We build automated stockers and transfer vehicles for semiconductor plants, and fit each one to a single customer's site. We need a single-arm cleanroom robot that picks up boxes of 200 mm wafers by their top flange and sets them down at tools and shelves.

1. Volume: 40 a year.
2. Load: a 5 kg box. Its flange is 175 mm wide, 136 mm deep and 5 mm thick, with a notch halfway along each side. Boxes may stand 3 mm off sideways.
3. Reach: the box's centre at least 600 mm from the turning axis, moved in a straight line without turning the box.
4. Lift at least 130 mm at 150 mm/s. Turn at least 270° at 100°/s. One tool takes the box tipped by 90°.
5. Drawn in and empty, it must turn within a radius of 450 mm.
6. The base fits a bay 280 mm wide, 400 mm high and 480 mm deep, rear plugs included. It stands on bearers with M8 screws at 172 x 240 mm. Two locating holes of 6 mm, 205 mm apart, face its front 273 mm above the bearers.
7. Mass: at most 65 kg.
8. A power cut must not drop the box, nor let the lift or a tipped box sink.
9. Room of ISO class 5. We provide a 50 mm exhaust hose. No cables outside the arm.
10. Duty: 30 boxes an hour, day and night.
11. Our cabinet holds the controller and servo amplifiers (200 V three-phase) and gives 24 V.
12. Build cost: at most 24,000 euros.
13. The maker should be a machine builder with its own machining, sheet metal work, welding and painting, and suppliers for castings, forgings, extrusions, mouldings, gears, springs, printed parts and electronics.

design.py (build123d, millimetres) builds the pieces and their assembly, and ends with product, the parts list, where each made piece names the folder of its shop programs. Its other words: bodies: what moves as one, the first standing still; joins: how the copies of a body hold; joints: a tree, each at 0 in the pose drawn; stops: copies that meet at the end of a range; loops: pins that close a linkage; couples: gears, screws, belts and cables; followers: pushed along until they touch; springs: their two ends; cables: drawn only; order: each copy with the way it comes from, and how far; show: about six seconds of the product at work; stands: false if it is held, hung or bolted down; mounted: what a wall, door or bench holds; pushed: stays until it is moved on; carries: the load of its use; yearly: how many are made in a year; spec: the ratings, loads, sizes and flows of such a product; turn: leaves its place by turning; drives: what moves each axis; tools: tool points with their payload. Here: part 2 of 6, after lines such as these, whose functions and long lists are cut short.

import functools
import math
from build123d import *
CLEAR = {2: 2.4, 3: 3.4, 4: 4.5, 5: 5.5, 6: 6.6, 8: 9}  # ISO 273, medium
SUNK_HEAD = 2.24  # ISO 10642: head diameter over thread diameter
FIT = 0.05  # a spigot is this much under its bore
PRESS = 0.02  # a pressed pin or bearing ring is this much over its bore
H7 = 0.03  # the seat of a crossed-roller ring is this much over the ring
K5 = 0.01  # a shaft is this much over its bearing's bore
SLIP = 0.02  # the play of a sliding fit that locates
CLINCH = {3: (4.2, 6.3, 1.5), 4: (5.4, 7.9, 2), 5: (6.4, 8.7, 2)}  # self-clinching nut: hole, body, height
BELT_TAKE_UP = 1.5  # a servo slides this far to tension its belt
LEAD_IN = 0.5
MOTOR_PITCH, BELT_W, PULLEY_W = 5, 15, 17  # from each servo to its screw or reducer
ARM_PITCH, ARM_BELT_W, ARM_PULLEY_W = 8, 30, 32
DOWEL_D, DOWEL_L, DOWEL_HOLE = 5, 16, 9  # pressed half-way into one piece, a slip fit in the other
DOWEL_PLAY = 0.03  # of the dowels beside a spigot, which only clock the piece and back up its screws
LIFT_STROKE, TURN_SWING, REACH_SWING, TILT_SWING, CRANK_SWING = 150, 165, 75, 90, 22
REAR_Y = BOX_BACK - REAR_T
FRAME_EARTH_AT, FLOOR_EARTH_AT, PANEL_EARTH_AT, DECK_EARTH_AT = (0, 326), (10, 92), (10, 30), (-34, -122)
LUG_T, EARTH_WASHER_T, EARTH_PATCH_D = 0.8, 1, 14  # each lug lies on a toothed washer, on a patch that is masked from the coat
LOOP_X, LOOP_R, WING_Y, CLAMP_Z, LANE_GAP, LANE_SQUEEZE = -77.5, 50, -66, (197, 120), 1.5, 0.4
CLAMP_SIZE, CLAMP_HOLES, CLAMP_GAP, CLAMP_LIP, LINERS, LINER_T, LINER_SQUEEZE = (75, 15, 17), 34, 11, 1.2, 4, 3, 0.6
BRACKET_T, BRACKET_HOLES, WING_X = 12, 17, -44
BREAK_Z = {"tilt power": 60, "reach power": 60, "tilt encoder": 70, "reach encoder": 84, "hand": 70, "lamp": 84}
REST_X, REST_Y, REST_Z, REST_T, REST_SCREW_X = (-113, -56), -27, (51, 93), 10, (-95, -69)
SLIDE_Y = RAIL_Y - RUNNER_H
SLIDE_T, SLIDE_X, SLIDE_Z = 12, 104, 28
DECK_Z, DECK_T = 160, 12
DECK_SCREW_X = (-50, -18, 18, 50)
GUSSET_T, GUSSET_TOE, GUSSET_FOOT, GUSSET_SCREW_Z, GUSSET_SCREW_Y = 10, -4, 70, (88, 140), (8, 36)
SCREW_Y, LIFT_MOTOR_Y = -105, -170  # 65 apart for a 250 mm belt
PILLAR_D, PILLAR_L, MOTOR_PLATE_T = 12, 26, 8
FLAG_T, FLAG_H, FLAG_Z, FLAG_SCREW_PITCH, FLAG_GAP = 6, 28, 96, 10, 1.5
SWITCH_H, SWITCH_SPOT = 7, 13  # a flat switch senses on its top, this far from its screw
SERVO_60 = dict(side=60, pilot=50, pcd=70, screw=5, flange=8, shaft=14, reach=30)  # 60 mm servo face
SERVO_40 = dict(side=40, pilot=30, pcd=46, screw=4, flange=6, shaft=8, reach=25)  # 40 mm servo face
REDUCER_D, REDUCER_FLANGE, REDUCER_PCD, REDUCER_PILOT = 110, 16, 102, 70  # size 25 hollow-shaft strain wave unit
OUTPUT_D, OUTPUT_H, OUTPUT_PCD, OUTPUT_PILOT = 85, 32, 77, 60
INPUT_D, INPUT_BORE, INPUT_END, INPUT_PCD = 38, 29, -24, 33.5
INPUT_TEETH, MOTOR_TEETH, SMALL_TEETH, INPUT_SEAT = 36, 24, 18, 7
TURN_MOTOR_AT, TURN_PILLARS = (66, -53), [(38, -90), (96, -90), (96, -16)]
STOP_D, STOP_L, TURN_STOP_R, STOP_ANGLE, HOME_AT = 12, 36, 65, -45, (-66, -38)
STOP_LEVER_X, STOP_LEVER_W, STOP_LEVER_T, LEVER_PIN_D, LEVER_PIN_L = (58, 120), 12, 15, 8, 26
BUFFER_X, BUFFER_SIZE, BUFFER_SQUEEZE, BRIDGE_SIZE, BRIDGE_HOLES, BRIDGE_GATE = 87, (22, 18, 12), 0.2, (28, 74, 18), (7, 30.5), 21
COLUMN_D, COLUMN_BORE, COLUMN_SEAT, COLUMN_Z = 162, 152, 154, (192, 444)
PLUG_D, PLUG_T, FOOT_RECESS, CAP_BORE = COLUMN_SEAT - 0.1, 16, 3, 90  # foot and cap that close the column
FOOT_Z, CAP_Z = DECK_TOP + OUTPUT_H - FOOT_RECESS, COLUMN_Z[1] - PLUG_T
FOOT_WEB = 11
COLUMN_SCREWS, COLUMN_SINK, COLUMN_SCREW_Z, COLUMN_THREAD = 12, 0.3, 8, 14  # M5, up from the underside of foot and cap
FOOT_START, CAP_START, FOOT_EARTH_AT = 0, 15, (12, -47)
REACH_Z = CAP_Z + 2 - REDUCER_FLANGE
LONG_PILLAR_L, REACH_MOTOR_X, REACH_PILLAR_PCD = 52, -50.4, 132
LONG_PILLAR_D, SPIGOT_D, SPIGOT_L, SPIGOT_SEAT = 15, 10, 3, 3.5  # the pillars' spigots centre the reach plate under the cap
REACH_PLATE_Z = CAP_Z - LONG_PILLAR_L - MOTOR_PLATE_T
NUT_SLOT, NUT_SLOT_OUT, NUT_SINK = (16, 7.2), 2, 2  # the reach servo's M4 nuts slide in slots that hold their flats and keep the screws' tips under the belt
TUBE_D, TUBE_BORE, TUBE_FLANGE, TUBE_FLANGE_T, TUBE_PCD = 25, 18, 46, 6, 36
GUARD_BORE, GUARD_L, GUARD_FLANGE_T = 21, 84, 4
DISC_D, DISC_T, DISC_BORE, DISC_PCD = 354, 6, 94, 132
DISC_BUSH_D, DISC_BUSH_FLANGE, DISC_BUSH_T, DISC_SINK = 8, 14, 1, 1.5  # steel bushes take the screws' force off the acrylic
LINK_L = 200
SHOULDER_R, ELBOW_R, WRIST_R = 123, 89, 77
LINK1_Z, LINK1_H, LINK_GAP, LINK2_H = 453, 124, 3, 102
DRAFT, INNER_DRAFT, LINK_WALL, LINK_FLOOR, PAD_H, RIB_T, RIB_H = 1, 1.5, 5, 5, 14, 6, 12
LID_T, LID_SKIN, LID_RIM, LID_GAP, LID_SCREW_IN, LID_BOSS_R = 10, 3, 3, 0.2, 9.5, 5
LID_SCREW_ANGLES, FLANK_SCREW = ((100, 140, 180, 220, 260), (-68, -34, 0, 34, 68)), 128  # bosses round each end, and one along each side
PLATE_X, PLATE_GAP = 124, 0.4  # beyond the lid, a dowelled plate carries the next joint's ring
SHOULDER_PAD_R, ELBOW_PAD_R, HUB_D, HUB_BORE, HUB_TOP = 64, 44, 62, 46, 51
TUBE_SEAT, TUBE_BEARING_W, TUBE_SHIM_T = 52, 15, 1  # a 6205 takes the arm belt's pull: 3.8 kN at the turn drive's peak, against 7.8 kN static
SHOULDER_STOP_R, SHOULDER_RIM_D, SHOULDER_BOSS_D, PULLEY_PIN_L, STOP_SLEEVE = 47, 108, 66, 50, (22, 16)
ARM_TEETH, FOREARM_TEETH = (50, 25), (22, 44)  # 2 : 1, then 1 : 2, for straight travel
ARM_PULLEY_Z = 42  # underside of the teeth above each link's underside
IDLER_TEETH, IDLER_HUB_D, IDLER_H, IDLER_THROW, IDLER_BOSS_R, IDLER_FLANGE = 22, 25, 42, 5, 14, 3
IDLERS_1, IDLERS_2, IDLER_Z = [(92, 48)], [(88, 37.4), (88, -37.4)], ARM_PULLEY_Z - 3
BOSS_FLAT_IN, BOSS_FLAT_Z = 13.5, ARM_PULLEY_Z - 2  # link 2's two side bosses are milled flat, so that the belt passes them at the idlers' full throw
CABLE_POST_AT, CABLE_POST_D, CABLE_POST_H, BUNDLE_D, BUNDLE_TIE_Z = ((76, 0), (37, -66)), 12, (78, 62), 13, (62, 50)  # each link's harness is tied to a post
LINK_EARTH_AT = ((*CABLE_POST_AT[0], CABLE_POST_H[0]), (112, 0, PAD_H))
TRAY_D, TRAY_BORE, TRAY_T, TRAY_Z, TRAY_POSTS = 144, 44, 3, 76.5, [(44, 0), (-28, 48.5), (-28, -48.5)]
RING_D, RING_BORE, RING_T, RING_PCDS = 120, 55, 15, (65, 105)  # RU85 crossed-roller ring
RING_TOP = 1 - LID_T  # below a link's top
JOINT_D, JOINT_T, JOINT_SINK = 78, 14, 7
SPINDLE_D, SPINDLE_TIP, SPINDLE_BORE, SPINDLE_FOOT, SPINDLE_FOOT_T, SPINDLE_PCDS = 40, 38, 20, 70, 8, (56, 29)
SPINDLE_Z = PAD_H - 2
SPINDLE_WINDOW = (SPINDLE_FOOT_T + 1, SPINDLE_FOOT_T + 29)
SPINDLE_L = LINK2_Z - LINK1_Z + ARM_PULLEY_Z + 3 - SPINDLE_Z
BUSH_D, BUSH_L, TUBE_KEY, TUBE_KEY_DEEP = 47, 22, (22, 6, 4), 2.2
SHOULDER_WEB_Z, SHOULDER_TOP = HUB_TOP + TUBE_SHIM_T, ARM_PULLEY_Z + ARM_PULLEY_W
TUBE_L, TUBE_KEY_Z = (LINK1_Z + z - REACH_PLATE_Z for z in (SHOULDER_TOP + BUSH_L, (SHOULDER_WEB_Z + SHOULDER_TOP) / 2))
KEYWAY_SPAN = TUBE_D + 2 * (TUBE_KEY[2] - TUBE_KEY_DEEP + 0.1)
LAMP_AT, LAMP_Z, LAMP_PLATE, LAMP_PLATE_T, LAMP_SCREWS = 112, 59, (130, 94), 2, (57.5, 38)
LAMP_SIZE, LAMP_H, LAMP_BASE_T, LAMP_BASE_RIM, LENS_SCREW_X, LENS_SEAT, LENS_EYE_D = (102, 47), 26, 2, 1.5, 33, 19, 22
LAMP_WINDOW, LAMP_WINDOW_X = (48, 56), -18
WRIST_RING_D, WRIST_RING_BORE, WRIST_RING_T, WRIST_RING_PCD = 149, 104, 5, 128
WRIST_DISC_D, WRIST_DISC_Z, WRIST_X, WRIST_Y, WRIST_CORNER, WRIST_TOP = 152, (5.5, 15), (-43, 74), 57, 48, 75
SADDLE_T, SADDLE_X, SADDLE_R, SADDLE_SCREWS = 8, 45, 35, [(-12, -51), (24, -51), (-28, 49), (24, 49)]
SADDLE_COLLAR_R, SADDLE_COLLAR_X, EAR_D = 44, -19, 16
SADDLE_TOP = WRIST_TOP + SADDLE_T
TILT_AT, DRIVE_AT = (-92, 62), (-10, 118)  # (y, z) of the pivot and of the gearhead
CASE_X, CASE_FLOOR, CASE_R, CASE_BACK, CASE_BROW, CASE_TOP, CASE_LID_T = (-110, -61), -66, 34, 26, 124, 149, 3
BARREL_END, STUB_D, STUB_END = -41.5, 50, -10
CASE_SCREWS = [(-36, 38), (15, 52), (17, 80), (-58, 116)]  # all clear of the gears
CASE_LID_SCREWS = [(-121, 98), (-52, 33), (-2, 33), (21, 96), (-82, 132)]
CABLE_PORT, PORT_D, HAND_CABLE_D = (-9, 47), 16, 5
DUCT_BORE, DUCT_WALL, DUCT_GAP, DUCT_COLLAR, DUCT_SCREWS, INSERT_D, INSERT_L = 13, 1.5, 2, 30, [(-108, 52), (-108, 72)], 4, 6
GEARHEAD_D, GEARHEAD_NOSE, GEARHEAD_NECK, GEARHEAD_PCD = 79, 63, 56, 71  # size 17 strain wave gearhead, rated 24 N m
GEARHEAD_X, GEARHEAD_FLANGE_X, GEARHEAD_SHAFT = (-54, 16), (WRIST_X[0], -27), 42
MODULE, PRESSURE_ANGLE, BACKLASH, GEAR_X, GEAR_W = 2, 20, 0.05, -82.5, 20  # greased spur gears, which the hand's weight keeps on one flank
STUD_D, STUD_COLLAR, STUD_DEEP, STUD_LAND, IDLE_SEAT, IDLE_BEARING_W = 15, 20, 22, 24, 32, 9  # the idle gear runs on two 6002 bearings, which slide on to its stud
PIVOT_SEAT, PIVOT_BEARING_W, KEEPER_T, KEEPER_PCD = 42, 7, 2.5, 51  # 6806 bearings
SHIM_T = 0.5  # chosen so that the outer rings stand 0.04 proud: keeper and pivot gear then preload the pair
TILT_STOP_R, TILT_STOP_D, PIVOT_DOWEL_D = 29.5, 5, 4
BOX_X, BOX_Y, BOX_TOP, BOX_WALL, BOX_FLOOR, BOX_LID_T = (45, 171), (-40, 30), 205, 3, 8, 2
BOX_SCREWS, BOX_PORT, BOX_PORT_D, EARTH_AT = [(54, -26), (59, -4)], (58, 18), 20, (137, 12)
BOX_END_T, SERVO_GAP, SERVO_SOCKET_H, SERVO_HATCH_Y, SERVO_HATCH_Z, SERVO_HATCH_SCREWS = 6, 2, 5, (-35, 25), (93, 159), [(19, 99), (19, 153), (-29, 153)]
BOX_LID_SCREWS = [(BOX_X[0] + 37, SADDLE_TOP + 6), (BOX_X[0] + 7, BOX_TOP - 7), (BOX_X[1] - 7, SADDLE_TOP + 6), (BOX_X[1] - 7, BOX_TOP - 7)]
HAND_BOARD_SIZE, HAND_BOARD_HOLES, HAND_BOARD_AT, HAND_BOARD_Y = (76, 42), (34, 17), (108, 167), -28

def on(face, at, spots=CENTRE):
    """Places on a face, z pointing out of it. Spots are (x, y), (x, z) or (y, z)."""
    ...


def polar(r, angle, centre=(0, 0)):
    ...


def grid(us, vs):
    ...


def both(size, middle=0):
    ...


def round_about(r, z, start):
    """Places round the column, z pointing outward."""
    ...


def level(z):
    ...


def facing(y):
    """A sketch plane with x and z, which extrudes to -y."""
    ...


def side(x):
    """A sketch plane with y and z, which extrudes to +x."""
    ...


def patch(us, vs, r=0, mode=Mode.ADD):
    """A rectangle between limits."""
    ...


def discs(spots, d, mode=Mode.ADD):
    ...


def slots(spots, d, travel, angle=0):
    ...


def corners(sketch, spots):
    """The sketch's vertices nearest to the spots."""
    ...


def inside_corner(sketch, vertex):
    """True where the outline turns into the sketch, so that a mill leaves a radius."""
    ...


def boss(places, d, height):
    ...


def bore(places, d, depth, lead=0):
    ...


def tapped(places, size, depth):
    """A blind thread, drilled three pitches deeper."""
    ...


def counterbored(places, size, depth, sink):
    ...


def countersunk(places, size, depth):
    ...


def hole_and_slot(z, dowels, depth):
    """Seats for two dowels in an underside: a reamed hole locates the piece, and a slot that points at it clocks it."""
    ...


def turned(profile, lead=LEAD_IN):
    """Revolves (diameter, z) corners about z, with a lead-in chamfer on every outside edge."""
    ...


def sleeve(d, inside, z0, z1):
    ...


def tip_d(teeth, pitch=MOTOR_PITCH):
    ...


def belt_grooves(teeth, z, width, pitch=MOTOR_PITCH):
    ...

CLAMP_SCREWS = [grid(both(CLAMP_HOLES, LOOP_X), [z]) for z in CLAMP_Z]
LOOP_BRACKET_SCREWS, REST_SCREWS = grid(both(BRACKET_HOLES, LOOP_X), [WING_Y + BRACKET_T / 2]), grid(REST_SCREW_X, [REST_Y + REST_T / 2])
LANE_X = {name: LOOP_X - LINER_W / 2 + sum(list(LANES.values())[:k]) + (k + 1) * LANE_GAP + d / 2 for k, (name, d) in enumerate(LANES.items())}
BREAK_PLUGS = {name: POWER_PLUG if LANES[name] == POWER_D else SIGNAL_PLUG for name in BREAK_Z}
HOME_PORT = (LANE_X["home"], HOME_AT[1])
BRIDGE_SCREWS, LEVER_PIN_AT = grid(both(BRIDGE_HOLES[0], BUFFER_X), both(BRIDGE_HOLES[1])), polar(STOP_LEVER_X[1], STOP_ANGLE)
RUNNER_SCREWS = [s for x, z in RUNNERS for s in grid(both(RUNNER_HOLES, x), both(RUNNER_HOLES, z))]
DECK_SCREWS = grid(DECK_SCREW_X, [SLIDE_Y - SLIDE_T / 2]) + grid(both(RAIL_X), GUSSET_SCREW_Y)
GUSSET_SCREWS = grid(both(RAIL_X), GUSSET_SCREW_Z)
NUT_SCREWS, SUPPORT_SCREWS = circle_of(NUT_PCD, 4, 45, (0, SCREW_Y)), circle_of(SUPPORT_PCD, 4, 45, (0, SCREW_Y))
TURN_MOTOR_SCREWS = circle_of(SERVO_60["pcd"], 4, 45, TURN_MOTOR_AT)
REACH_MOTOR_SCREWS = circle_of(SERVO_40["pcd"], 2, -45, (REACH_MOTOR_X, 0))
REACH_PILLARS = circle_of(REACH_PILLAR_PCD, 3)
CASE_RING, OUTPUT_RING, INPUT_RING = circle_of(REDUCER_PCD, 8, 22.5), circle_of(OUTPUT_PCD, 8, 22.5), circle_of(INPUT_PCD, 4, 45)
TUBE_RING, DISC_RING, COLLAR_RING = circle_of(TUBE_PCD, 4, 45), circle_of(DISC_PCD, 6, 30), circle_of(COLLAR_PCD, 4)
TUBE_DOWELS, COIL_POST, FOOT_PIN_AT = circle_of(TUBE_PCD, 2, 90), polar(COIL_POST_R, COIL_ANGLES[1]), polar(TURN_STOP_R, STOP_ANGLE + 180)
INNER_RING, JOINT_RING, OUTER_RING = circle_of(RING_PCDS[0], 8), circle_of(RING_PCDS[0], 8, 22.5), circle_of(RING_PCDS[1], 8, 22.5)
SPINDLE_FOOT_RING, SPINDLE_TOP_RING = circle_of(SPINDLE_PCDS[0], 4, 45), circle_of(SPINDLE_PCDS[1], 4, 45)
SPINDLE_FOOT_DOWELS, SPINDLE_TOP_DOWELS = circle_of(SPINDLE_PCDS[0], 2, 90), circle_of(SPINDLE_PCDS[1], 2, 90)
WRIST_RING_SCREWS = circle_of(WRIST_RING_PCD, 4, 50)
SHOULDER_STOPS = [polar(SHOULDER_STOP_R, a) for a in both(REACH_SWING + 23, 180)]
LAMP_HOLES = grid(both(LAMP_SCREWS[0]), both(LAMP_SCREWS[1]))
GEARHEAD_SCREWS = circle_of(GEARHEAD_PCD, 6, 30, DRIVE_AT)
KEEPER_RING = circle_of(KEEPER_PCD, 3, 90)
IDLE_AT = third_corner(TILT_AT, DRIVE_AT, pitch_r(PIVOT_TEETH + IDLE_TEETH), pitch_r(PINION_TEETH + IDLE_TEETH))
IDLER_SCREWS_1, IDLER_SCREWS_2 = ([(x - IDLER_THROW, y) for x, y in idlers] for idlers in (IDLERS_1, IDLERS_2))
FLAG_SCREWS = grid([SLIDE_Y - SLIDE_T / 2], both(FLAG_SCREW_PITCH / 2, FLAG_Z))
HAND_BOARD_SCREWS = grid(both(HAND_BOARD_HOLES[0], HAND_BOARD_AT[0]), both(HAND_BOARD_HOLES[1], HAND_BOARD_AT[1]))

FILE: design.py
def make_slide_plate():
    with BuildPart() as plate:
        with BuildSketch(facing(0)):
            patch(both(SLIDE_X), (SLIDE_Z, DECK_Z))
            patch(both(54), (0, DECK_Z - 36), 11, Mode.SUBTRACT)  # the harness passes here
        extrude(amount=SLIDE_T)
        bore(on("+Y", 0, RUNNER_SCREWS), CLEAR[5], SLIDE_T)
        counterbored(on("+Y", 0, GUSSET_SCREWS), 5, SLIDE_T, 5.5)
        tapped(on("+Z", DECK_Z, grid(DECK_SCREW_X, [-SLIDE_T / 2])), 5, 10)
        tapped(on("-X", -SLIDE_X, [(y - SLIDE_Y, z) for y, z in FLAG_SCREWS]), 4, 9.5)
    return plate.part


def make_limit_flag():
    """Trips both lift limit switches; its slot sets them."""
    with BuildPart() as flag:
        with BuildSketch(side(0)):
            patch((SLIDE_Y - SLIDE_T, REAR_Y - SWITCH_H - FLAG_GAP), both(FLAG_H / 2), 1)
            slots([(SLIDE_Y - SLIDE_T / 2, 0)], CLEAR[4], FLAG_SCREW_PITCH + 4, 90)
        extrude(amount=-FLAG_T)
    return flag.part


def make_gusset():
    heel = SLIDE_Y - SLIDE_T
    with BuildPart() as gusset:
        with BuildSketch(side(-GUSSET_T / 2)):
            Polygon((heel, DECK_Z), (GUSSET_TOE, DECK_Z), (GUSSET_TOE, DECK_Z - 16), (heel - 14, GUSSET_FOOT), (heel, GUSSET_FOOT), align=None)
        extrude(amount=GUSSET_T)
        tapped(on("+Y", heel, grid([0], GUSSET_SCREW_Z)), 5, 11)
        tapped(on("+Z", DECK_Z, grid([0], GUSSET_SCREW_Y)), 5, 10)
    return gusset.part


def make_carriage_deck():
    with BuildPart() as deck:
        with BuildSketch() as outline:
            Polygon((-SLIDE_X, SLIDE_Y), (-SLIDE_X, WING_Y), (WING_X, WING_Y), (WING_X, SCREW_Y - 27), (28, SCREW_Y - 27), (28, -98), (SLIDE_X, -98), (SLIDE_X, SLIDE_Y), align=None)
            fillet(outline.vertices().filter_by(lambda v: v.Y < 0), 11)
        extrude(amount=DECK_T)
        bore(on("+Z", DECK_T), REDUCER_PILOT, DECK_T, LEAD_IN)
        bore(on("+Z", DECK_T, [(0, SCREW_Y)]), 28, DECK_T, LEAD_IN)
        bore(on("+Z", DECK_T, CASE_RING + [DECK_EARTH_AT]), 4, DECK_T)
        bore(on("+Z", DECK_T, TURN_PILLARS + NUT_SCREWS), 5, DECK_T)
        bore(on("+Z", DECK_T, DECK_SCREWS + LOOP_BRACKET_SCREWS + REST_SCREWS), CLEAR[5], DECK_T)
        bore(on("+Z", DECK_T, [HOME_PORT]), 10, DECK_T)
        bore(on("+Z", DECK_T, [LEVER_PIN_AT]), LEVER_PIN_D - PRESS, DECK_T)
        bore([Rot(0, 0, STOP_ANGLE) * p for p in on("+Z", DECK_T, BRIDGE_SCREWS)], 5, DECK_T)
        bore(on("+Z", DECK_T, [HOME_AT]), 3, DECK_T)
    return deck.part


def make_stop_lever():
    """Swings on a pin in the deck; the column's pin strikes its tip from either side."""
    with BuildPart() as lever:
        with BuildSketch() as outline:
            patch(STOP_LEVER_X, both(STOP_LEVER_W / 2), 1)
            discs([(STOP_LEVER_X[1], 0)], 2 * LEVER_PIN_D + 2)
            fillet(corners(outline, grid([STOP_LEVER_X[1] - LEVER_PIN_D], both(STOP_LEVER_W / 2))), 6)
        extrude(amount=STOP_LEVER_T)
        bore(on("+Z", STOP_LEVER_T, [(STOP_LEVER_X[1], 0)]), LEVER_PIN_D + 2 * FIT, STOP_LEVER_T)
    return lever.part


def make_buffer_bridge():
    """Spans the stop lever, keeps it on its pin and holds a buffer on each side of it."""
    with BuildPart() as bridge:
        with BuildSketch():
            patch(both(BRIDGE_SIZE[0] / 2, BUFFER_X), both(BRIDGE_SIZE[1] / 2), 3)
        extrude(amount=BRIDGE_SIZE[2])
        with BuildSketch():
            patch(both(BUFFER_SIZE[0] / 2 + 0.5, BUFFER_X), both(STOP_LEVER_W / 2 + BUFFER_SIZE[1] - BUFFER_SQUEEZE), 3.1)
        extrude(amount=BUFFER_SIZE[2] + 0.8, mode=Mode.SUBTRACT)
        with BuildSketch():
            patch(both(BRIDGE_SIZE[0], BUFFER_X), both(BRIDGE_GATE))
        extrude(amount=STOP_LEVER_T + 0.8, mode=Mode.SUBTRACT)
        counterbored(on("+Z", BRIDGE_SIZE[2], BRIDGE_SCREWS), 5, BRIDGE_SIZE[2], 5.5)
    return bridge.part


def make_loop_bracket():
    """Hangs under the deck and carries the moving end of the service loop."""
    with BuildPart() as bracket:
        with BuildSketch(facing(0)):
            patch(both(CLAMP_SIZE[0] / 2, LOOP_X), (CLAMP_Z[1] - CLAMP_SIZE[1] / 2, DECK_Z), 2)
        extrude(amount=-BRACKET_T)
        bore(on("-Y", 0, CLAMP_SCREWS[1]), 3, BRACKET_T)
        tapped(on("+Z", DECK_Z, [(x, y - WING_Y) for x, y in LOOP_BRACKET_SCREWS]), 5, 10)
    return bracket.part


def make_plug_rest():
    """Hangs under the deck, where a hand reaches it through the left window; the harness's sockets are screwed into it."""
    neck = (REST_SCREW_X[0] - 6, REST_SCREW_X[1] + 6)
    with BuildPart() as rest:
        with BuildSketch(facing(0)) as outline:
            patch(REST_X, REST_Z, 3)
            patch(neck, (REST_Z[0], DECK_Z))
            fillet(corners(outline, grid(neck, REST_Z[1:])), 3.1)
            patch((neck[0] + 6, neck[1] - 6), (REST_Z[1] + 2, DECK_Z - 16), 7.5, Mode.SUBTRACT)
        extrude(amount=-REST_T)
        for name, plug in BREAK_PLUGS.items():
            bore(on("-Y", 0, [(LANE_X[name], BREAK_Z[name])]), plug["thread"], REST_T)
        tapped(on("+Z", DECK_Z, grid(REST_SCREW_X, [REST_T / 2])), 5, 10)
    return rest.part


def make_turn_plate():
    with BuildPart() as plate:
        with BuildSketch():
            patch((30, SLIDE_X), (-98, -8), 8)
        extrude(amount=MOTOR_PLATE_T)
        bore(on("-Z", 0, [TURN_MOTOR_AT]), SERVO_60["pilot"], MOTOR_PLATE_T, LEAD_IN)
        bore(on("-Z", 0, TURN_MOTOR_SCREWS), 5, MOTOR_PLATE_T)
        bore(on("-Z", 0, TURN_PILLARS), CLEAR[6], MOTOR_PLATE_T)  # oversize, to tension the belt
    return plate.part


def make_input_pulley():
    seat = PULLEY_W - INPUT_SEAT
    with BuildPart() as pulley:
        turned([(41, 0), (tip_d(INPUT_TEETH), 0), (tip_d(INPUT_TEETH), PULLEY_W), (INPUT_D, PULLEY_W), (INPUT_D, seat), (28, seat), (28, 4), (41, 4)], 0.3)
        belt_grooves(INPUT_TEETH, 0, PULLEY_W)
        bore(on("+Z", seat, INPUT_RING), CLEAR[3], seat - 4)
    return pulley.part


def make_cable_guard():
    """Keeps the harness off the turn reducer's fast hollow shaft."""
    with BuildPart() as guard:
        turned([(GUARD_BORE, -GUARD_L), (TUBE_D + 1, -GUARD_L), (TUBE_D + 1, 0), (TUBE_FLANGE, 0), (TUBE_FLANGE, GUARD_FLANGE_T), (GUARD_BORE, GUARD_FLANGE_T)])
        bore(on("+Z", GUARD_FLANGE_T, TUBE_RING[::2]), CLEAR[4], GUARD_FLANGE_T)
    return guard.part


# ================================================================ column
def make_column():
    height, foot = COLUMN_Z[1] - COLUMN_Z[0], FOOT_Z + PLUG_T - COLUMN_Z[0]
    with BuildPart() as column:
        turned([(COLUMN_SEAT, 0), (COLUMN_D, 0), (COLUMN_D, height), (COLUMN_SEAT, height), (COLUMN_SEAT, height - PLUG_T),
                (COLUMN_BORE, height - PLUG_T), (COLUMN_BORE, foot), (COLUMN_SEAT, foot)])
        for z, start in ((foot, FOOT_START), (height, CAP_START)):
            bore(round_about(COLUMN_D / 2, z - PLUG_T + COLUMN_SCREW_Z, start), CLEAR[5], 6, (SUNK_HEAD * 5 - CLEAR[5]) / 2 + COLUMN_SINK)
    return column.part


def make_column_foot():
    with BuildPart() as foot:
        turned([(OUTPUT_D, 0), (PLUG_D, 0), (PLUG_D, PLUG_T), (112, PLUG_T), (112, FOOT_WEB), (TUBE_D + 1.2, FOOT_WEB), (TUBE_D + 1.2, FOOT_RECESS), (OUTPUT_D, FOOT_RECESS)])
        bore(on("+Z", FOOT_WEB, OUTPUT_RING), CLEAR[4], FOOT_WEB)
        bore(on("+Z", FOOT_WEB, TUBE_RING[::2] + [FOOT_EARTH_AT]), 4, FOOT_WEB)
        bore(on("+Z", FOOT_WEB, [COIL_POST]), 5, FOOT_WEB)
        bore(on("+Z", PLUG_T, [FOOT_PIN_AT]), STOP_D - PRESS, PLUG_T)
        tapped(round_about(PLUG_D / 2, COLUMN_SCREW_Z, FOOT_START), 5, COLUMN_THREAD)
    return foot.part


def make_column_cap():
    with BuildPart() as cap:
        turned([(REDUCER_D, 0), (PLUG_D, 0), (PLUG_D, PLUG_T), (CAP_BORE, PLUG_T), (CAP_BORE, 2), (REDUCER_D, 2)])
        bore(on("+Z", PLUG_T, CASE_RING + DISC_RING), 4, PLUG_T)
        bore(on("+Z", PLUG_T, REACH_PILLARS), 5, PLUG_T)
        bore(on("-Z", 0, REACH_PILLARS), SPIGOT_D, SPIGOT_SEAT)
        tapped(round_about(PLUG_D / 2, COLUMN_SCREW_Z, CAP_START), 5, COLUMN_THREAD)
    return cap.part


def make_reach_plate():
    with BuildPart() as plate:
        with BuildSketch():
            discs(REACH_PILLARS, LONG_PILLAR_D + 1)
            discs(grid([REACH_MOTOR_X - 14], both(17)), 15)
            make_hull()
            slots([(REACH_MOTOR_X, 0)], SERVO_40["pilot"] + 2 * FIT, BELT_TAKE_UP)
            slots(REACH_MOTOR_SCREWS, CLEAR[4], BELT_TAKE_UP)
        extrude(amount=MOTOR_PLATE_T)
        with BuildSketch(level(MOTOR_PLATE_T)):
            with Locations([(x + math.copysign(NUT_SLOT_OUT, x - REACH_MOTOR_X), y) for x, y in REACH_MOTOR_SCREWS]):
                SlotOverall(*NUT_SLOT)
        extrude(amount=-NUT_SINK, mode=Mode.SUBTRACT)
        bore(on("-Z", 0), TUBE_D + FIT, MOTOR_PLATE_T, LEAD_IN)
        bore(on("-Z", 0, TUBE_RING), 4, MOTOR_PLATE_T)
        bore(on("-Z", 0, TUBE_DOWELS), DOWEL_D - PRESS, MOTOR_PLATE_T)
        bore(on("-Z", 0, REACH_PILLARS), CLEAR[5], MOTOR_PLATE_T)
        bore(on("+Z", MOTOR_PLATE_T, REACH_PILLARS), SPIGOT_D, SPIGOT_SEAT)
    return plate.part


def make_pulley_tube():
    """Stands still in the column, holds the shoulder pulley and leads the harness through the reach reducer."""
    seat_top = LINK1_Z + HUB_TOP - REACH_PLATE_Z
    with BuildPart() as tube:
        turned([(TUBE_BORE, -TUBE_FLANGE_T), (TUBE_FLANGE, -TUBE_FLANGE_T), (TUBE_FLANGE, 0), (TUBE_D + K5, 0), (TUBE_D + K5, seat_top), (TUBE_D - SLIP, seat_top + TUBE_SHIM_T),
                (TUBE_D - SLIP, TUBE_L), (TUBE_BORE, TUBE_L)])
        for s in (-1, 1):
            with BuildSketch(side(s * (TUBE_D / 2 - TUBE_KEY_DEEP))):
                with Locations((0, TUBE_KEY_Z)):
                    SlotOverall(*TUBE_KEY[:2], rotation=90)
            extrude(amount=s * TUBE_KEY[2], mode=Mode.SUBTRACT)
        bore(on("+Z", 0, TUBE_RING), CLEAR[4], TUBE_FLANGE_T)
        bore(on("+Z", 0, TUBE_DOWELS), DOWEL_D + DOWEL_PLAY, TUBE_FLANGE_T)
    return tube.part


def make_guard_disc():
    with BuildPart() as disc:
        with BuildSketch():
            Circle(DISC_D / 2)
        extrude(amount=DISC_T)
        fillet(disc.edges().filter_by(GeomType.CIRCLE).group_by(Axis.Z)[-1], 3)
        bore(on("+Z", DISC_T), DISC_BORE, DISC_T)
        bore(on("+Z", DISC_T, DISC_RING), DISC_BUSH_D + 0.6, DISC_T)  # loose on the bushes, as the plastic grows with heat
        bore(on("+Z", DISC_T, DISC_RING), DISC_BUSH_FLANGE + 1, DISC_SINK)
    return disc.part


def make_shoulder_hub():
    seat, shoulder = REACH_Z + OUTPUT_H - LINK1_Z, HUB_TOP - TUBE_BEARING_W
    with BuildPart() as hub:
        turned([(HUB_BORE, seat - 3), (OUTPUT_PILOT - FIT, seat - 3), (OUTPUT_PILOT - FIT, seat), (OUTPUT_D + 3, seat), (OUTPUT_D + 3, 0), (HUB_D - FIT, 0),
                (HUB_D - FIT, HUB_TOP), (TUBE_SEAT + SLIP, HUB_TOP), (TUBE_SEAT + SLIP, shoulder), (HUB_BORE, shoulder)])
        bore(on("+Z", 0, OUTPUT_RING), CLEAR[4], -seat)
    return hub.part


def make_shoulder_pulley():
    d, low, high = tip_d(ARM_TEETH[0], ARM_PITCH), SHOULDER_WEB_Z - ARM_PULLEY_Z, ARM_PULLEY_W
    with BuildPart() as pulley:
        turned([(SHOULDER_RIM_D, 0), (d, 0), (d, high), (SHOULDER_BOSS_D, high), (SHOULDER_BOSS_D, high + BUSH_L), (BUSH_D, high + BUSH_L), (BUSH_D, high),
                (TUBE_D, high), (TUBE_D, low), (SHOULDER_RIM_D, low)], 0.3)
        belt_grooves(ARM_TEETH[0], 0, ARM_PULLEY_W, ARM_PITCH)
        with BuildSketch(level(low)):
            Rectangle(KEYWAY_SPAN, TUBE_KEY[1])
        extrude(amount=high - low, mode=Mode.SUBTRACT)
        bore(on("+Z", high, [polar(43.5, a) for a in range(-144, 145, 36)]), 20, high - low)
        bore(on("+Z", high, [polar(SHOULDER_STOP_R, 180)]), STOP_D - PRESS, high - low)
    return pulley.part


# ================================================================ links
def flank(radii):
    """The angle by which a link's flat sides close in toward its second joint."""
    return math.degrees(math.asin((radii[0] - radii[1]) / LINK_L))


def link_outline(radii, inset=0):
    lean, r0, r1, far = flank(radii), radii[0] - inset, radii[1] - inset, (LINK_L, 0)
    with BuildSketch() as outline:
        with BuildLine():
            near_end = ThreePointArc(polar(r0, 90 - lean), (-r0, 0), polar(r0, lean - 90))
            far_end = ThreePointArc(polar(r1, lean - 90, far), (LINK_L + r1, 0), polar(r1, 90 - lean, far))
            Line(near_end @ 1, far_end @ 0)
            Line(far_end @ 1, near_end @ 0)
        make_face()
    return outline.sketch


def on_flank(radii, along, inset):
    """A spot by a link's flat side at +y: so far along it, and so far inside."""
    return Vector(polar(along, -flank(radii), polar(radii[0] - inset, 90 - flank(radii))))


def lid_screws(radii):
    return [polar(radii[0] - LID_SCREW_IN, a) for a in LID_SCREW_ANGLES[0]]


def plate_screws(radii):
    x, y, _ = on_flank(radii, FLANK_SCREW, LID_SCREW_IN)
    return grid([x], both(y)) + [polar(radii[1] - LID_SCREW_IN, a, (LINK_L, 0)) for a in LID_SCREW_ANGLES[1][1:-1]]


def plate_dowels(radii):
    return [polar(radii[1] - LID_SCREW_IN, a, (LINK_L, 0)) for a in both(LID_SCREW_ANGLES[1][-1])]


def link_room(radii, inset):
    """The inside of a link's wall, blended round the bosses of lid and plate."""
    def round_boss(hub, crown, feet, middles):
        tops = [hub + (middle - hub).normalized() * lug for middle in middles]
        rise, fall = ([foot, middle + ((foot + top) / 2 - middle).normalized() * blend, top] for foot, middle, top in zip(feet, middles, tops))
        return [rise, [tops[0], crown, tops[1]], fall[::-1]]

    lean, blend, lug, ends = flank(radii), 8, LID_BOSS_R + inset - LINK_WALL, []
    for x, radius, angles, (first, last) in zip((0, LINK_L), radii, LID_SCREW_ANGLES, ((90 - lean, 270 + lean), (lean - 90, 90 - lean))):
        centre, wall, seat = (x, 0), radius - inset, radius - LID_SCREW_IN
        spread = math.degrees(math.acos((seat ** 2 + (wall - blend) ** 2 - (lug + blend) ** 2) / (2 * seat * (wall - blend))))
        arcs, start = [], first
        for a in angles:
            arcs.append([polar(wall, b, centre) for b in (start, (start + a - spread) / 2, a - spread)])
            arcs += round_boss(Vector(polar(seat, a, centre)), polar(seat - lug, a, centre), *([Vector(polar(r, b, centre)) for b in both(spread, a)] for r in (wall, wall - blend)))
            start = a + spread
        ends.append(arcs + [[polar(wall, b, centre) for b in (start, (start + last) / 2, last)]])
    spread = math.sqrt((lug + blend) ** 2 - (inset + blend - LID_SCREW_IN) ** 2)
    side_boss = round_boss(on_flank(radii, FLANK_SCREW, LID_SCREW_IN), on_flank(radii, FLANK_SCREW, LID_SCREW_IN + lug),
                           *([on_flank(radii, s, depth) for s in both(spread, FLANK_SCREW)] for depth in (inset, inset + blend)))
    with BuildSketch() as room:
        with BuildLine():
            for arc in side_boss:
                ThreePointArc(*arc)
            Line(ends[0][0][0], side_boss[0][0])
            Line(side_boss[-1][2], ends[1][-1][2])
            mirror(about=Plane.XZ)
            for arc in ends[0] + ends[1]:
                ThreePointArc(*arc)
        make_face()
    return room.sketch


def floor_blend(top, foot, height, whole=False):
    """Half the section of a pad, or the whole of a rib: a drafted side that runs out into the floor in a fillet."""
    floor, r = LINK_FLOOR - 0.3, 3
    with BuildSketch() as section:
        with BuildLine():
            Polyline((foot + r, floor), (foot + r, floor - 1), (0, floor - 1), (0, height), (top, height), (foot, floor + r))
            RadiusArc((foot, floor + r), (foot + r, floor), -1.2 * r)
        make_face()
        if whole:
            mirror(about=Plane.YZ)
    return section.sketch


def link_tub(radii, height, pads, ribs):
    """The casting: an open tub with screw bosses up its wall, and pads, bosses and ribs on its floor."""
    rim = Plane((0, 0, height), x_dir=(1, 0, 0), z_dir=(0, 0, -1))
    with BuildPart() as room:
        extrude(rim * link_room(radii, LINK_WALL), height - LINK_FLOOR, taper=INNER_DRAFT)
        fillet(room.edges().group_by(Axis.Z)[0], 3)
    with BuildPart() as tub:
        extrude(rim * link_outline(radii), height, taper=DRAFT)
        fillet(tub.edges().group_by(Axis.Z)[0], 2)
        add(room.part, mode=Mode.SUBTRACT)
        for x, y, r, top in pads:
            revolve(Pos(x, y) * (Plane.XZ * floor_blend(r, r + 2, top)), Axis((x, y, 0), (0, 0, 1)))
        for start, end in ribs:
            along = Vector(end) - Vector(start)
            across = Plane(start, x_dir=Vector(0, 0, 1).cross(along), z_dir=along)
            extrude(across * floor_blend(RIB_T / 2 - 1, RIB_T / 2, RIB_H, whole=True), along.length, dir=along)
    return tub.part


def link_seats(radii, height, idlers, earth):
    """What both links have: the seat of lid and plate, and the threads for idlers and earth lug."""
    extrude(level(height) * link_outline(radii, LID_RIM), -LID_T, mode=Mode.SUBTRACT)
    tapped(on("+Z", height - LID_T, lid_screws(radii) + plate_screws(radii)), 4, 12)
    bore(on("+Z", height - LID_T, plate_dowels(radii)), DOWEL_D - PRESS, DOWEL_HOLE)
    tapped(on("+Z", IDLER_Z, idlers), 8, 20)
    tapped(on("+Z", earth[2], [earth[:2]]), 4, 9.5)


LINK1_RADII, LINK2_RADII = (SHOULDER_R, ELBOW_R), (ELBOW_R, WRIST_R)
# what stands on each link's floor: x, y, radius and height
LINK1_PADS = [(0, 0, SHOULDER_PAD_R, PAD_H), (LINK_L, 0, ELBOW_PAD_R, PAD_H), (*CABLE_POST_AT[0], CABLE_POST_D / 2, CABLE_POST_H[0])]

LINK1_PADS += [(*at, IDLER_BOSS_R, IDLER_Z) for at in IDLER_SCREWS_1]
LINK2_PADS = [(0, 0, ELBOW_PAD_R, PAD_H), (*CABLE_POST_AT[1], CABLE_POST_D / 2, CABLE_POST_H[1]), (*LINK_EARTH_AT[1][:2], EARTH_PATCH_D / 2, PAD_H)]
LINK2_PADS += [(*at, IDLER_BOSS_R, IDLER_Z) for at in IDLER_SCREWS_2] + [(*at, CABLE_POST_D / 2, TRAY_Z) for at in TRAY_POSTS]
# the middle of the lamp plate on link 1's drafted front side: x along the side, y up, z outward
LAMP_FACE = Rot(0, 0, flank(LINK1_RADII)) * Pos(LAMP_AT, -SHOULDER_R, LINK1_H) * Rot(90 + DRAFT, 0, 0) * Pos(0, LAMP_Z - LINK1_H, 0)


@functools.cache
def link_1_casting():
    ribs = [(polar(SHOULDER_PAD_R - 4, a), polar(SHOULDER_R - 5, a)) for a in (70, 120, 160, -160, -120, -70)]
    ribs += [((SHOULDER_PAD_R - 12, -22), (LINK_L - ELBOW_PAD_R + 14, -22)), ((SHOULDER_PAD_R - 12, 22), (LINK_L - ELBOW_PAD_R + 14, 22))]
    return link_tub(LINK1_RADII, LINK1_H, LINK1_PADS, ribs)


@functools.cache
def link_2_casting():
    ribs = [(polar(ELBOW_PAD_R - 4, a), polar(ELBOW_R - 5, a)) for a in (70, 120, 160, -160, -120, -70)]
    ribs += [((ELBOW_PAD_R - 10, -18), (LINK_L - 20, -72.5))]
    return link_tub(LINK2_RADII, LINK2_H, LINK2_PADS, ribs)


def make_link_1():
    with BuildPart() as link:
        add(link_1_casting())
        link_seats(LINK1_RADII, LINK1_H, IDLER_SCREWS_1, LINK_EARTH_AT[0])
        bore(on("+Z", PAD_H), HUB_D, PAD_H)
        bore(on("+Z", PAD_H, OUTPUT_RING), CLEAR[4], PAD_H)
        bore(on("+Z", PAD_H, SHOULDER_STOPS), STOP_D - PRESS, PAD_H)
        bore(on("+Z", PAD_H, [(LINK_L, 0)]), SPINDLE_FOOT, PAD_H - SPINDLE_Z, LEAD_IN)
        tapped(on("+Z", SPINDLE_Z, [(LINK_L + x, y) for x, y in SPINDLE_FOOT_RING]), 4, 7.5)
        bore(on("+Z", SPINDLE_Z, [(LINK_L + x, y) for x, y in SPINDLE_FOOT_DOWELS]), DOWEL_D - PRESS, DOWEL_HOLE)
        with BuildSketch(Plane(LAMP_FACE)):  # behind the lamp plate, for its lead and nuts
            patch(both(LAMP_WINDOW[0] / 2, LAMP_WINDOW_X), both(LAMP_WINDOW[1] / 2), 10)
        extrude(amount=-10, mode=Mode.SUBTRACT)
        bore([LAMP_FACE * Pos(LENS_SCREW_X, 0)], 10, 10)
        bore([LAMP_FACE * p for p in on("+Z", 0, LAMP_HOLES)], 5, 10)
    return link.part


def make_link_2():
    with BuildPart() as link:
        add(link_2_casting())
        link_seats(LINK2_RADII, LINK2_H, IDLER_SCREWS_2, LINK_EARTH_AT[1])
        with BuildSketch(level(BOSS_FLAT_Z)):
            with Locations(Pos(on_flank(LINK2_RADII, FLANK_SCREW, BOSS_FLAT_IN)) * Rot(0, 0, -flank(LINK2_RADII))):
                Rectangle(4 * LID_BOSS_R, LID_BOSS_R, align=(Align.CENTER, Align.MAX))
            mirror(about=Plane.XZ)
        extrude(amount=LINK2_H - BOSS_FLAT_Z, mode=Mode.SUBTRACT)
        tapped(on("+Z", TRAY_Z, TRAY_POSTS), 3, 8)
        bore(on("-Z", 0), JOINT_D, RING_TOP + JOINT_T - LINK_GAP, LEAD_IN)
        bore(on("+Z", PAD_H), 48, PAD_H)
        bore(on("+Z", PAD_H, JOINT_RING), CLEAR[5], PAD_H)
    return link.part


def link_lid(radii):
    """Comes off by itself, to reach belt, idlers and harness; z = 0 is its top."""
    with BuildPart() as lid:
        with BuildSketch():
            add(link_outline(radii, LID_RIM + LID_GAP))
            patch((PLATE_X - PLATE_GAP, 2 * LINK_L), both(LINK_L), mode=Mode.SUBTRACT)
        extrude(amount=-LID_T)
        with BuildSketch(level(-LID_T)) as pocket:
            add(link_outline(radii, 16))
            patch((PLATE_X - 5, 2 * LINK_L), both(LINK_L), mode=Mode.SUBTRACT)
            fillet(pocket.vertices().group_by(Axis.X)[-1], 11)
        extrude(amount=LID_T - LID_SKIN, mode=Mode.SUBTRACT)
        countersunk(on("+Z", 0, lid_screws(radii)), 4, LID_T)
    return lid.part


def ring_plate(radii):
    """Carries the next joint's crossed-roller ring; its seat and the dowels' hole and slot are cut in one set-up. z = 0 is its top."""
    far = (LINK_L, 0)
    with BuildPart() as plate:
        with BuildSketch():
            add(link_outline(radii, LID_RIM + LID_GAP))
            patch((-LINK_L, PLATE_X), both(LINK_L), mode=Mode.SUBTRACT)
        extrude(amount=-LID_T)
        bore(on("-Z", -LID_T, [far]), RING_D + H7, LID_T + RING_TOP)
        bore(on("-Z", -LID_T, [far]), JOINT_D + 12, LID_T + RING_TOP + 1)
        bore(on("-Z", -LID_T, [far]), JOINT_D + 1, LID_T)
        bore(on("+Z", 0, [(LINK_L + x, y) for x, y in OUTER_RING]), 5, LID_T)
        hole_and_slot(-LID_T, plate_dowels(radii), LID_T)
        countersunk(on("+Z", 0, plate_screws(radii)), 4, LID_T)
    return plate.part


def make_link_1_lid():
    return link_lid(LINK1_RADII)


def make_link_2_lid():
    return link_lid(LINK2_RADII)


def make_elbow_plate():
    return ring_plate(LINK1_RADII)


def make_wrist_plate():
    with BuildPart() as plate:
        add(ring_plate(LINK2_RADII))
        bore(on("+Z", 0, [(LINK_L + x, y) for x, y in WRIST_RING_SCREWS]), 3, LID_T)
    return plate.part


def make_coil_tray():
    """Keeps the harness's spiral off the forearm belt; the spiral slides on it as the elbow turns."""
    with BuildPart() as tray:
        with BuildSketch():
            Circle(TRAY_D / 2)
            Circle(TRAY_BORE / 2, mode=Mode.SUBTRACT)
        extrude(amount=TRAY_T)
        countersunk(on("+Z", TRAY_T, TRAY_POSTS), 3, TRAY_T)
    return tray.part


def make_lamp_plate():
    with BuildPart() as plate:
        with BuildSketch():
            RectangleRounded(*LAMP_PLATE, 6)
            discs(LAMP_HOLES, CLEAR[5], Mode.SUBTRACT)
            discs(grid(both(LENS_SCREW_X), [0]), CLINCH[3][0], Mode.SUBTRACT)
            Circle(5, mode=Mode.SUBTRACT)
        extrude(amount=LAMP_PLATE_T)
    return plate.part


def make_elbow_spindle():
    """Fixed to link 1; carries the forearm's standing pulley and the harness."""
    seat_top = LINK1_H + RING_TOP + JOINT_T - SPINDLE_Z + 1
    with BuildPart() as spindle:
        turned([(SPINDLE_BORE, 0), (SPINDLE_FOOT - FIT, 0), (SPINDLE_FOOT - FIT, SPINDLE_FOOT_T), (SPINDLE_D + K5, SPINDLE_FOOT_T), (SPINDLE_D + K5, seat_top),
                (SPINDLE_TIP - FIT, seat_top), (SPINDLE_TIP - FIT, SPINDLE_L), (SPINDLE_BORE, SPINDLE_L)])
        with BuildSketch(side(0)):
            patch(both(8), SPINDLE_WINDOW, 6)
        extrude(amount=-SPINDLE_D, mode=Mode.SUBTRACT)
        bore(on("+Z", SPINDLE_FOOT_T, SPINDLE_FOOT_RING), CLEAR[4], SPINDLE_FOOT_T)
        bore(on("+Z", SPINDLE_FOOT_T, SPINDLE_FOOT_DOWELS), DOWEL_D + DOWEL_PLAY, SPINDLE_FOOT_T)
        tapped(on("+Z", SPINDLE_L, SPINDLE_TOP_RING), 4, 12.5)
        bore(on("+Z", SPINDLE_L, SPINDLE_TOP_DOWELS), DOWEL_D - PRESS, DOWEL_HOLE)
    return spindle.part


RING_UNDER_1, RING_UNDER_2 = (h + RING_TOP - RING_T - ARM_PULLEY_Z for h in (LINK1_H, LINK2_H))  # from a pulley's underside up to its ring


def make_elbow_pulley():
    d, top = tip_d(ARM_TEETH[1], ARM_PITCH), RING_UNDER_1
    with BuildPart() as pulley:
        turned([(45, 0), (d, 0), (d, top - 16), (JOINT_D, top - 16), (JOINT_D, top), (RING_BORE - FIT, top), (RING_BORE - FIT, top + 4), (45, top + 4)], 0.3)
        belt_grooves(ARM_TEETH[1], 0, ARM_PULLEY_W, ARM_PITCH)
        tapped(on("+Z", top, INNER_RING), 4, 9.5)
    return pulley.part


def make_standing_pulley():
    d = tip_d(FOREARM_TEETH[0], ARM_PITCH)
    with BuildPart() as pulley:
        turned([(SPINDLE_TIP, 0), (d, 0), (d, ARM_PULLEY_W), (SPINDLE_BORE, ARM_PULLEY_W), (SPINDLE_BORE, 3), (SPINDLE_TIP, 3)], 0.3)
        belt_grooves(FOREARM_TEETH[0], 0, ARM_PULLEY_W, ARM_PITCH)
        bore(on("+Z", ARM_PULLEY_W, SPINDLE_TOP_RING), CLEAR[4], ARM_PULLEY_W)
        bore(on("-Z", 3, SPINDLE_TOP_DOWELS), DOWEL_D + DOWEL_PLAY, DOWEL_HOLE)
    return pulley.part


def make_wrist_pulley():
    """One screw hole further round turns it by half a tooth; the idlers trim the rest."""
    d, top, rim, web = tip_d(FOREARM_TEETH[1], ARM_PITCH), RING_UNDER_2, 96, ARM_PULLEY_W - 10
    with BuildPart() as pulley:
        turned([(rim, 0), (d, 0), (d, ARM_PULLEY_W), (JOINT_D, ARM_PULLEY_W), (JOINT_D, top), (RING_BORE - FIT, top), (RING_BORE - FIT, top + 4), (45, top + 4), (45, web), (rim, web)], 0.3)
        belt_grooves(FOREARM_TEETH[1], 0, ARM_PULLEY_W, ARM_PITCH)
        tapped(on("+Z", top, INNER_RING), 4, 9.5)
    return pulley.part


def make_joint_flange():
    """On the inner ring at elbow and wrist; at the elbow its bore takes the spindle's 6808 bearing, which floats in it."""
    with BuildPart() as flange:
        turned([(47, -4), (RING_BORE - FIT, -4), (RING_BORE - FIT, 0), (JOINT_D - FIT, 0), (JOINT_D - FIT, JOINT_T), (52 + H7, JOINT_T), (52 + H7, JOINT_T - 7), (47, JOINT_T - 7)])
        counterbored(on("+Z", JOINT_T, INNER_RING), 4, JOINT_T, JOINT_SINK)
        bore(on("+Z", JOINT_T, JOINT_RING), 5, JOINT_T)
    return flange.part


def make_wrist_ring():
    with BuildPart() as ring:
        turned(sleeve(WRIST_RING_D, WRIST_RING_BORE, 0, WRIST_RING_T))
        countersunk(on("+Z", WRIST_RING_T, WRIST_RING_SCREWS), 3, WRIST_RING_T)
    return ring.part


# ================================================================ wrist
def wrist_outline():
    with BuildSketch() as outline:
        patch(WRIST_X, both(WRIST_Y))
        fillet(outline.vertices().group_by(Axis.X)[-1], WRIST_CORNER)
        fillet(outline.vertices().group_by(Axis.X)[0], 3)
    return outline.sketch


def make_wrist_base():
    under, floor = WRIST_DISC_Z
    with BuildPart() as base:
        boss(on("+Z", under), WRIST_DISC_D, floor - under)
        boss(on("+Z", LINK_GAP), WRIST_RING_BORE - 2, under - LINK_GAP)  # runs in the wrist ring as a labyrinth
        extrude(level(floor) * wrist_outline(), WRIST_TOP - floor)
        with BuildSketch(level(floor)) as room:
            Circle(38)
            patch((-20, WRIST_X[1] - 5), both(45), 42)
            patch((-22, 20), both(44), 11)
            fillet(corners(room, grid([-22], both(31))), 4)
        extrude(amount=WRIST_TOP - floor, mode=Mode.SUBTRACT)
        bore(on("-Z", LINK_GAP), JOINT_D, RING_TOP + JOINT_T - LINK_GAP, LEAD_IN)
        bore(on("+Z", floor), 45, floor)
        bore(on("+Z", floor, JOINT_RING), CLEAR[5], floor)
        tapped(on("+Z", WRIST_TOP, SADDLE_SCREWS), 4, 10)
        bore(on("-X", WRIST_X[0], [CABLE_PORT]), PORT_D, 14)
        tapped(on("-X", WRIST_X[0], CASE_SCREWS[:1]), 5, 10)
        bore(on("-X", WRIST_X[0], CASE_SCREWS[1:2]), 5, 12)
    return base.part


def make_gearhead_saddle():
    """Its collar encloses the gearhead's flange and takes the tilt case's two upper screws."""
    (y, z), ear = DRIVE_AT, CASE_SCREWS[3]
    with BuildPart() as saddle:
        extrude(level(WRIST_TOP) * wrist_outline(), SADDLE_T)
        with BuildSketch(side(WRIST_X[0])):
            discs([DRIVE_AT], 2 * SADDLE_R)
            patch(both(SADDLE_R, y), (SADDLE_TOP, z))
        extrude(amount=SADDLE_X - WRIST_X[0])
        with BuildSketch(side(WRIST_X[0])) as collar:
            discs([DRIVE_AT], 2 * SADDLE_COLLAR_R)
            patch(both(SADDLE_COLLAR_R, y), (SADDLE_TOP, z))
            patch((-2 * LINK_L, 2 * LINK_L), (0, SADDLE_TOP), mode=Mode.SUBTRACT)
            discs([ear], EAR_D)
            fillet([v for v in collar.vertices() if abs(math.dist((v.X, v.Y), ear) - EAR_D / 2) < 0.01 and v.X > ear[0]], 5.5)
        extrude(amount=SADDLE_COLLAR_X - WRIST_X[0])
        fillet([e for e in saddle.edges().filter_by(Axis.Y) if math.dist((e.center().X, e.center().Z), (SADDLE_COLLAR_X, SADDLE_TOP)) < 0.01], 3.1)
        bore(on("-X", WRIST_X[0], [DRIVE_AT]), GEARHEAD_D + 2, SADDLE_COLLAR_X - 3 - WRIST_X[0])
        bore(on("-X", WRIST_X[0], [DRIVE_AT]), GEARHEAD_NECK + 2, SADDLE_X - WRIST_X[0])
        tapped(on("-X", WRIST_X[0], CASE_SCREWS[2:]), 5, 10)
        bore(on("+Z", SADDLE_TOP, SADDLE_SCREWS + BOX_SCREWS), CLEAR[4], SADDLE_T)
        bore(on("+Z", SADDLE_TOP, [BOX_PORT]), BOX_PORT_D, SADDLE_T)
    return saddle.part


def case_outline():
    front, bottom = TILT_AT[0] - CASE_R, TILT_AT[1] - CASE_R
    with BuildSketch() as outline:
        Polygon((front, bottom), (CASE_BACK, bottom), (CASE_BACK, CASE_TOP), (-40, CASE_TOP), (front, CASE_BROW), align=None)
        for spot, r in (((front, bottom), CASE_R), ((CASE_BACK, bottom), 9), ((CASE_BACK, CASE_TOP), 28), ((-40, CASE_TOP), 60), ((front, CASE_BROW), 9)):
            fillet(corners(outline, [spot]), r)
    return outline.sketch


def make_tilt_case():
    """Holds the tilt gears; its stub reaches into the post with one of the pivot's two bearings."""
    with BuildPart() as case:
        extrude(side(CASE_X[0]) * case_outline(), CASE_X[1] - CASE_X[0])
        with BuildSketch(side(CASE_X[1])) as land:
            add(case_outline())
            patch((-2 * LINK_L, 3 - WRIST_Y + 8), (0, LINK_L), mode=Mode.SUBTRACT)
            discs([IDLE_AT], STUD_LAND)
            discs([DRIVE_AT], GEARHEAD_D + 1)  # the gearhead's flange is screwed to this boss
            patch((CASE_SCREWS[3][0] - EAR_D / 2, DRIVE_AT[0]), both(EAR_D / 2, CASE_SCREWS[3][1]), EAR_D / 2 - 0.5)
            fillet([v for v in land.vertices() if inside_corner(land, v)], 5.5)
        extrude(amount=WRIST_X[0] - CASE_X[1])
        boss(on("+X", CASE_X[1], [TILT_AT]), 2 * CASE_R, BARREL_END - CASE_X[1])
        boss(on("+X", BARREL_END, [TILT_AT]), STUB_D, STUB_END - BARREL_END)
        with BuildSketch(side(CASE_X[0])) as room:
            offset(case_outline(), -3)
            discs(CASE_LID_SCREWS, 13, Mode.SUBTRACT)
            fillet([v for v in room.vertices() if min(math.dist((v.X, v.Y), s) for s in CASE_LID_SCREWS) < 6.6], 5.5)
        extrude(amount=CASE_FLOOR - CASE_X[0], mode=Mode.SUBTRACT)
        bore(on("-X", CASE_FLOOR, [TILT_AT]), PIVOT_SEAT, STUB_END - 2 - CASE_FLOOR, LEAD_IN)
        bore(on("+X", STUB_END, [TILT_AT]), PIVOT_SEAT - 4, 2)
        tapped(on("-X", CASE_FLOOR, [(TILT_AT[0] + y, TILT_AT[1] + z) for y, z in KEEPER_RING]), 3, 7)
        bore(on("+X", WRIST_X[0], [DRIVE_AT]), GEARHEAD_NOSE, WRIST_X[0] - GEARHEAD_X[0] + 0.5, LEAD_IN)
        bore(on("-X", CASE_FLOOR, [DRIVE_AT]), 24, 12)
        tapped(on("+X", WRIST_X[0], GEARHEAD_SCREWS), 4, 11)
        counterbored(on("-X", CASE_FLOOR, CASE_SCREWS), 5, WRIST_X[0] - CASE_FLOOR, 6)
        bore(on("-X", CASE_FLOOR, [CABLE_PORT]), PORT_D, WRIST_X[0] - CASE_FLOOR)
        bore(on("-X", CASE_FLOOR, [IDLE_AT]), STUD_D - PRESS, WRIST_X[0] - CASE_FLOOR)
        tapped(on("-X", CASE_X[0], CASE_LID_SCREWS), 3, 7)
        with BuildSketch(side(BARREL_END)):  # the post's stop pin runs in this groove
            with Locations(TILT_AT):
                SlotArc(Edge.make_circle(TILT_STOP_R, start_angle=90, end_angle=90 + TILT_SWING), 6.2)
        extrude(amount=-3.5, mode=Mode.SUBTRACT)
    return case.part


def make_tilt_lid():
    with BuildPart() as lid:
        extrude(side(0) * case_outline(), -CASE_LID_T)
        bore(on("+X", 0, CASE_LID_SCREWS + DUCT_SCREWS), CLEAR[3], CASE_LID_T)
    return lid.part


def make_cable_duct():
    """Takes the hand's cable past the gears: a tube into the case's port, a trough that the lid shuts, and a collar into the pivot gear."""
    face = GEAR_X - GEAR_W / 2
    floor, dy, dz = face - DUCT_GAP, TILT_AT[0] - CABLE_PORT[0], TILT_AT[1] - CABLE_PORT[1]
    middle, span, lean = (CABLE_PORT[0] + dy / 2, CABLE_PORT[1] + dz / 2), math.hypot(dy, dz), math.degrees(math.atan2(dz, dy))
    with BuildPart() as duct:
        with BuildSketch(side(CASE_X[0])):
            with Locations(middle):
                SlotCenterToCenter(span, DUCT_BORE + 2 * DUCT_WALL, rotation=lean)
            discs([TILT_AT], DUCT_COLLAR)
            discs(DUCT_SCREWS, INSERT_D + 6)
        extrude(amount=floor - CASE_X[0])
        boss(on("+X", floor, [CABLE_PORT]), PORT_D - 0.4, CASE_FLOOR + 6 - floor)
        boss(on("+X", floor, [TILT_AT]), DUCT_COLLAR, DUCT_GAP + 1.5)
        with BuildSketch(side(CASE_X[0])):
            with Locations(middle):
                SlotCenterToCenter(span, DUCT_BORE, rotation=lean)
            discs([TILT_AT], DUCT_COLLAR - 4 * DUCT_WALL)
        extrude(amount=floor - DUCT_WALL - CASE_X[0], mode=Mode.SUBTRACT)
        bore(on("-X", floor - DUCT_WALL, [CABLE_PORT, TILT_AT]), DUCT_BORE, WRIST_X[0] - floor)
        bore(on("-X", CASE_X[0], DUCT_SCREWS), INSERT_D, INSERT_L + 3)
    return duct.part


def make_bearing_spacer():
    """Between the outer rings, with the shim."""
    with BuildPart() as spacer:
        turned(sleeve(PIVOT_SEAT - 2 * FIT, PIVOT_SEAT - 4, 0, STUB_END - 2 - CASE_FLOOR - 2 * PIVOT_BEARING_W - SHIM_T), 0.3)
    return spacer.part


def make_bearing_keeper():
    with BuildPart() as keeper:
        with BuildSketch():
            Circle(30)
            Circle(PIVOT_SEAT / 2 - 2, mode=Mode.SUBTRACT)
        extrude(amount=KEEPER_T)
        countersunk(on("+Z", KEEPER_T, KEEPER_RING), 3, KEEPER_T)
    return keeper.part


def box_outline():
    with BuildSketch() as outline:
        patch(BOX_X, (SADDLE_TOP, BOX_TOP))
        fillet(outline.vertices().group_by(Axis.X)[-1], 9)
    return outline.sketch


def servo_opening(sockets=0):
    half = SERVO_40["side"] / 2 + SERVO_GAP
    with BuildSketch() as opening:
        patch(both(half, DRIVE_AT[0]), (DRIVE_AT[1] - half, DRIVE_AT[1] + half + sockets), 6)
    return opening.sketch


def make_servo_hatch():
    with BuildPart() as hatch:
        with BuildSketch(side(0)):
            patch(SERVO_HATCH_Y, SERVO_HATCH_Z, 4)
            discs(SERVO_HATCH_SCREWS, CLEAR[3], Mode.SUBTRACT)
        extrude(amount=BOX_LID_T)
    return hatch.part


def make_drive_box():
    """Covers the tilt servo, its plugs and the hand board."""
    with BuildPart() as box:
        extrude(facing(BOX_Y[1]) * box_outline(), BOX_Y[1] - BOX_Y[0])
        fillet(box.edges().group_by(Axis.Y)[0], 4)
        with BuildSketch(facing(BOX_Y[1])) as room:
            patch((BOX_X[0] + BOX_WALL, BOX_X[1] - BOX_END_T), (SADDLE_TOP + BOX_FLOOR, BOX_TOP - BOX_WALL))
            discs(BOX_LID_SCREWS, 12, Mode.SUBTRACT)
            fillet(room.vertices(), 7.5)
        extrude(amount=BOX_Y[1] - BOX_Y[0] - BOX_WALL, mode=Mode.SUBTRACT)
        boss(on("+Y", BOX_Y[0] + BOX_WALL, HAND_BOARD_SCREWS), 7, HAND_BOARD_Y - BOX_Y[0] - BOX_WALL)
        tapped(on("+Y", HAND_BOARD_Y, HAND_BOARD_SCREWS), 3, 6)
        tapped(on("+Y", BOX_Y[1], BOX_LID_SCREWS), 3, 7)
        extrude(side(BOX_X[0]) * servo_opening(), BOX_WALL + 8, mode=Mode.SUBTRACT)
        extrude(side(BOX_X[1]) * servo_opening(SERVO_SOCKET_H), -BOX_END_T - 10, mode=Mode.SUBTRACT)
        bore(on("+X", BOX_X[1], SERVO_HATCH_SCREWS), 3, BOX_END_T + 10)
        bore(on("-Z", SADDLE_TOP, BOX_SCREWS + [EARTH_AT]), 4, BOX_FLOOR + 1)
        bore(on("-Z", SADDLE_TOP, [BOX_PORT]), BOX_PORT_D, BOX_FLOOR + 8)
    return box.part


def make_drive_box_lid():
    with BuildPart() as lid:
        extrude(facing(0) * box_outline(), -BOX_LID_T)
        bore(on("-Y", 0, BOX_LID_SCREWS), CLEAR[3], BOX_LID_T)
    return lid.part
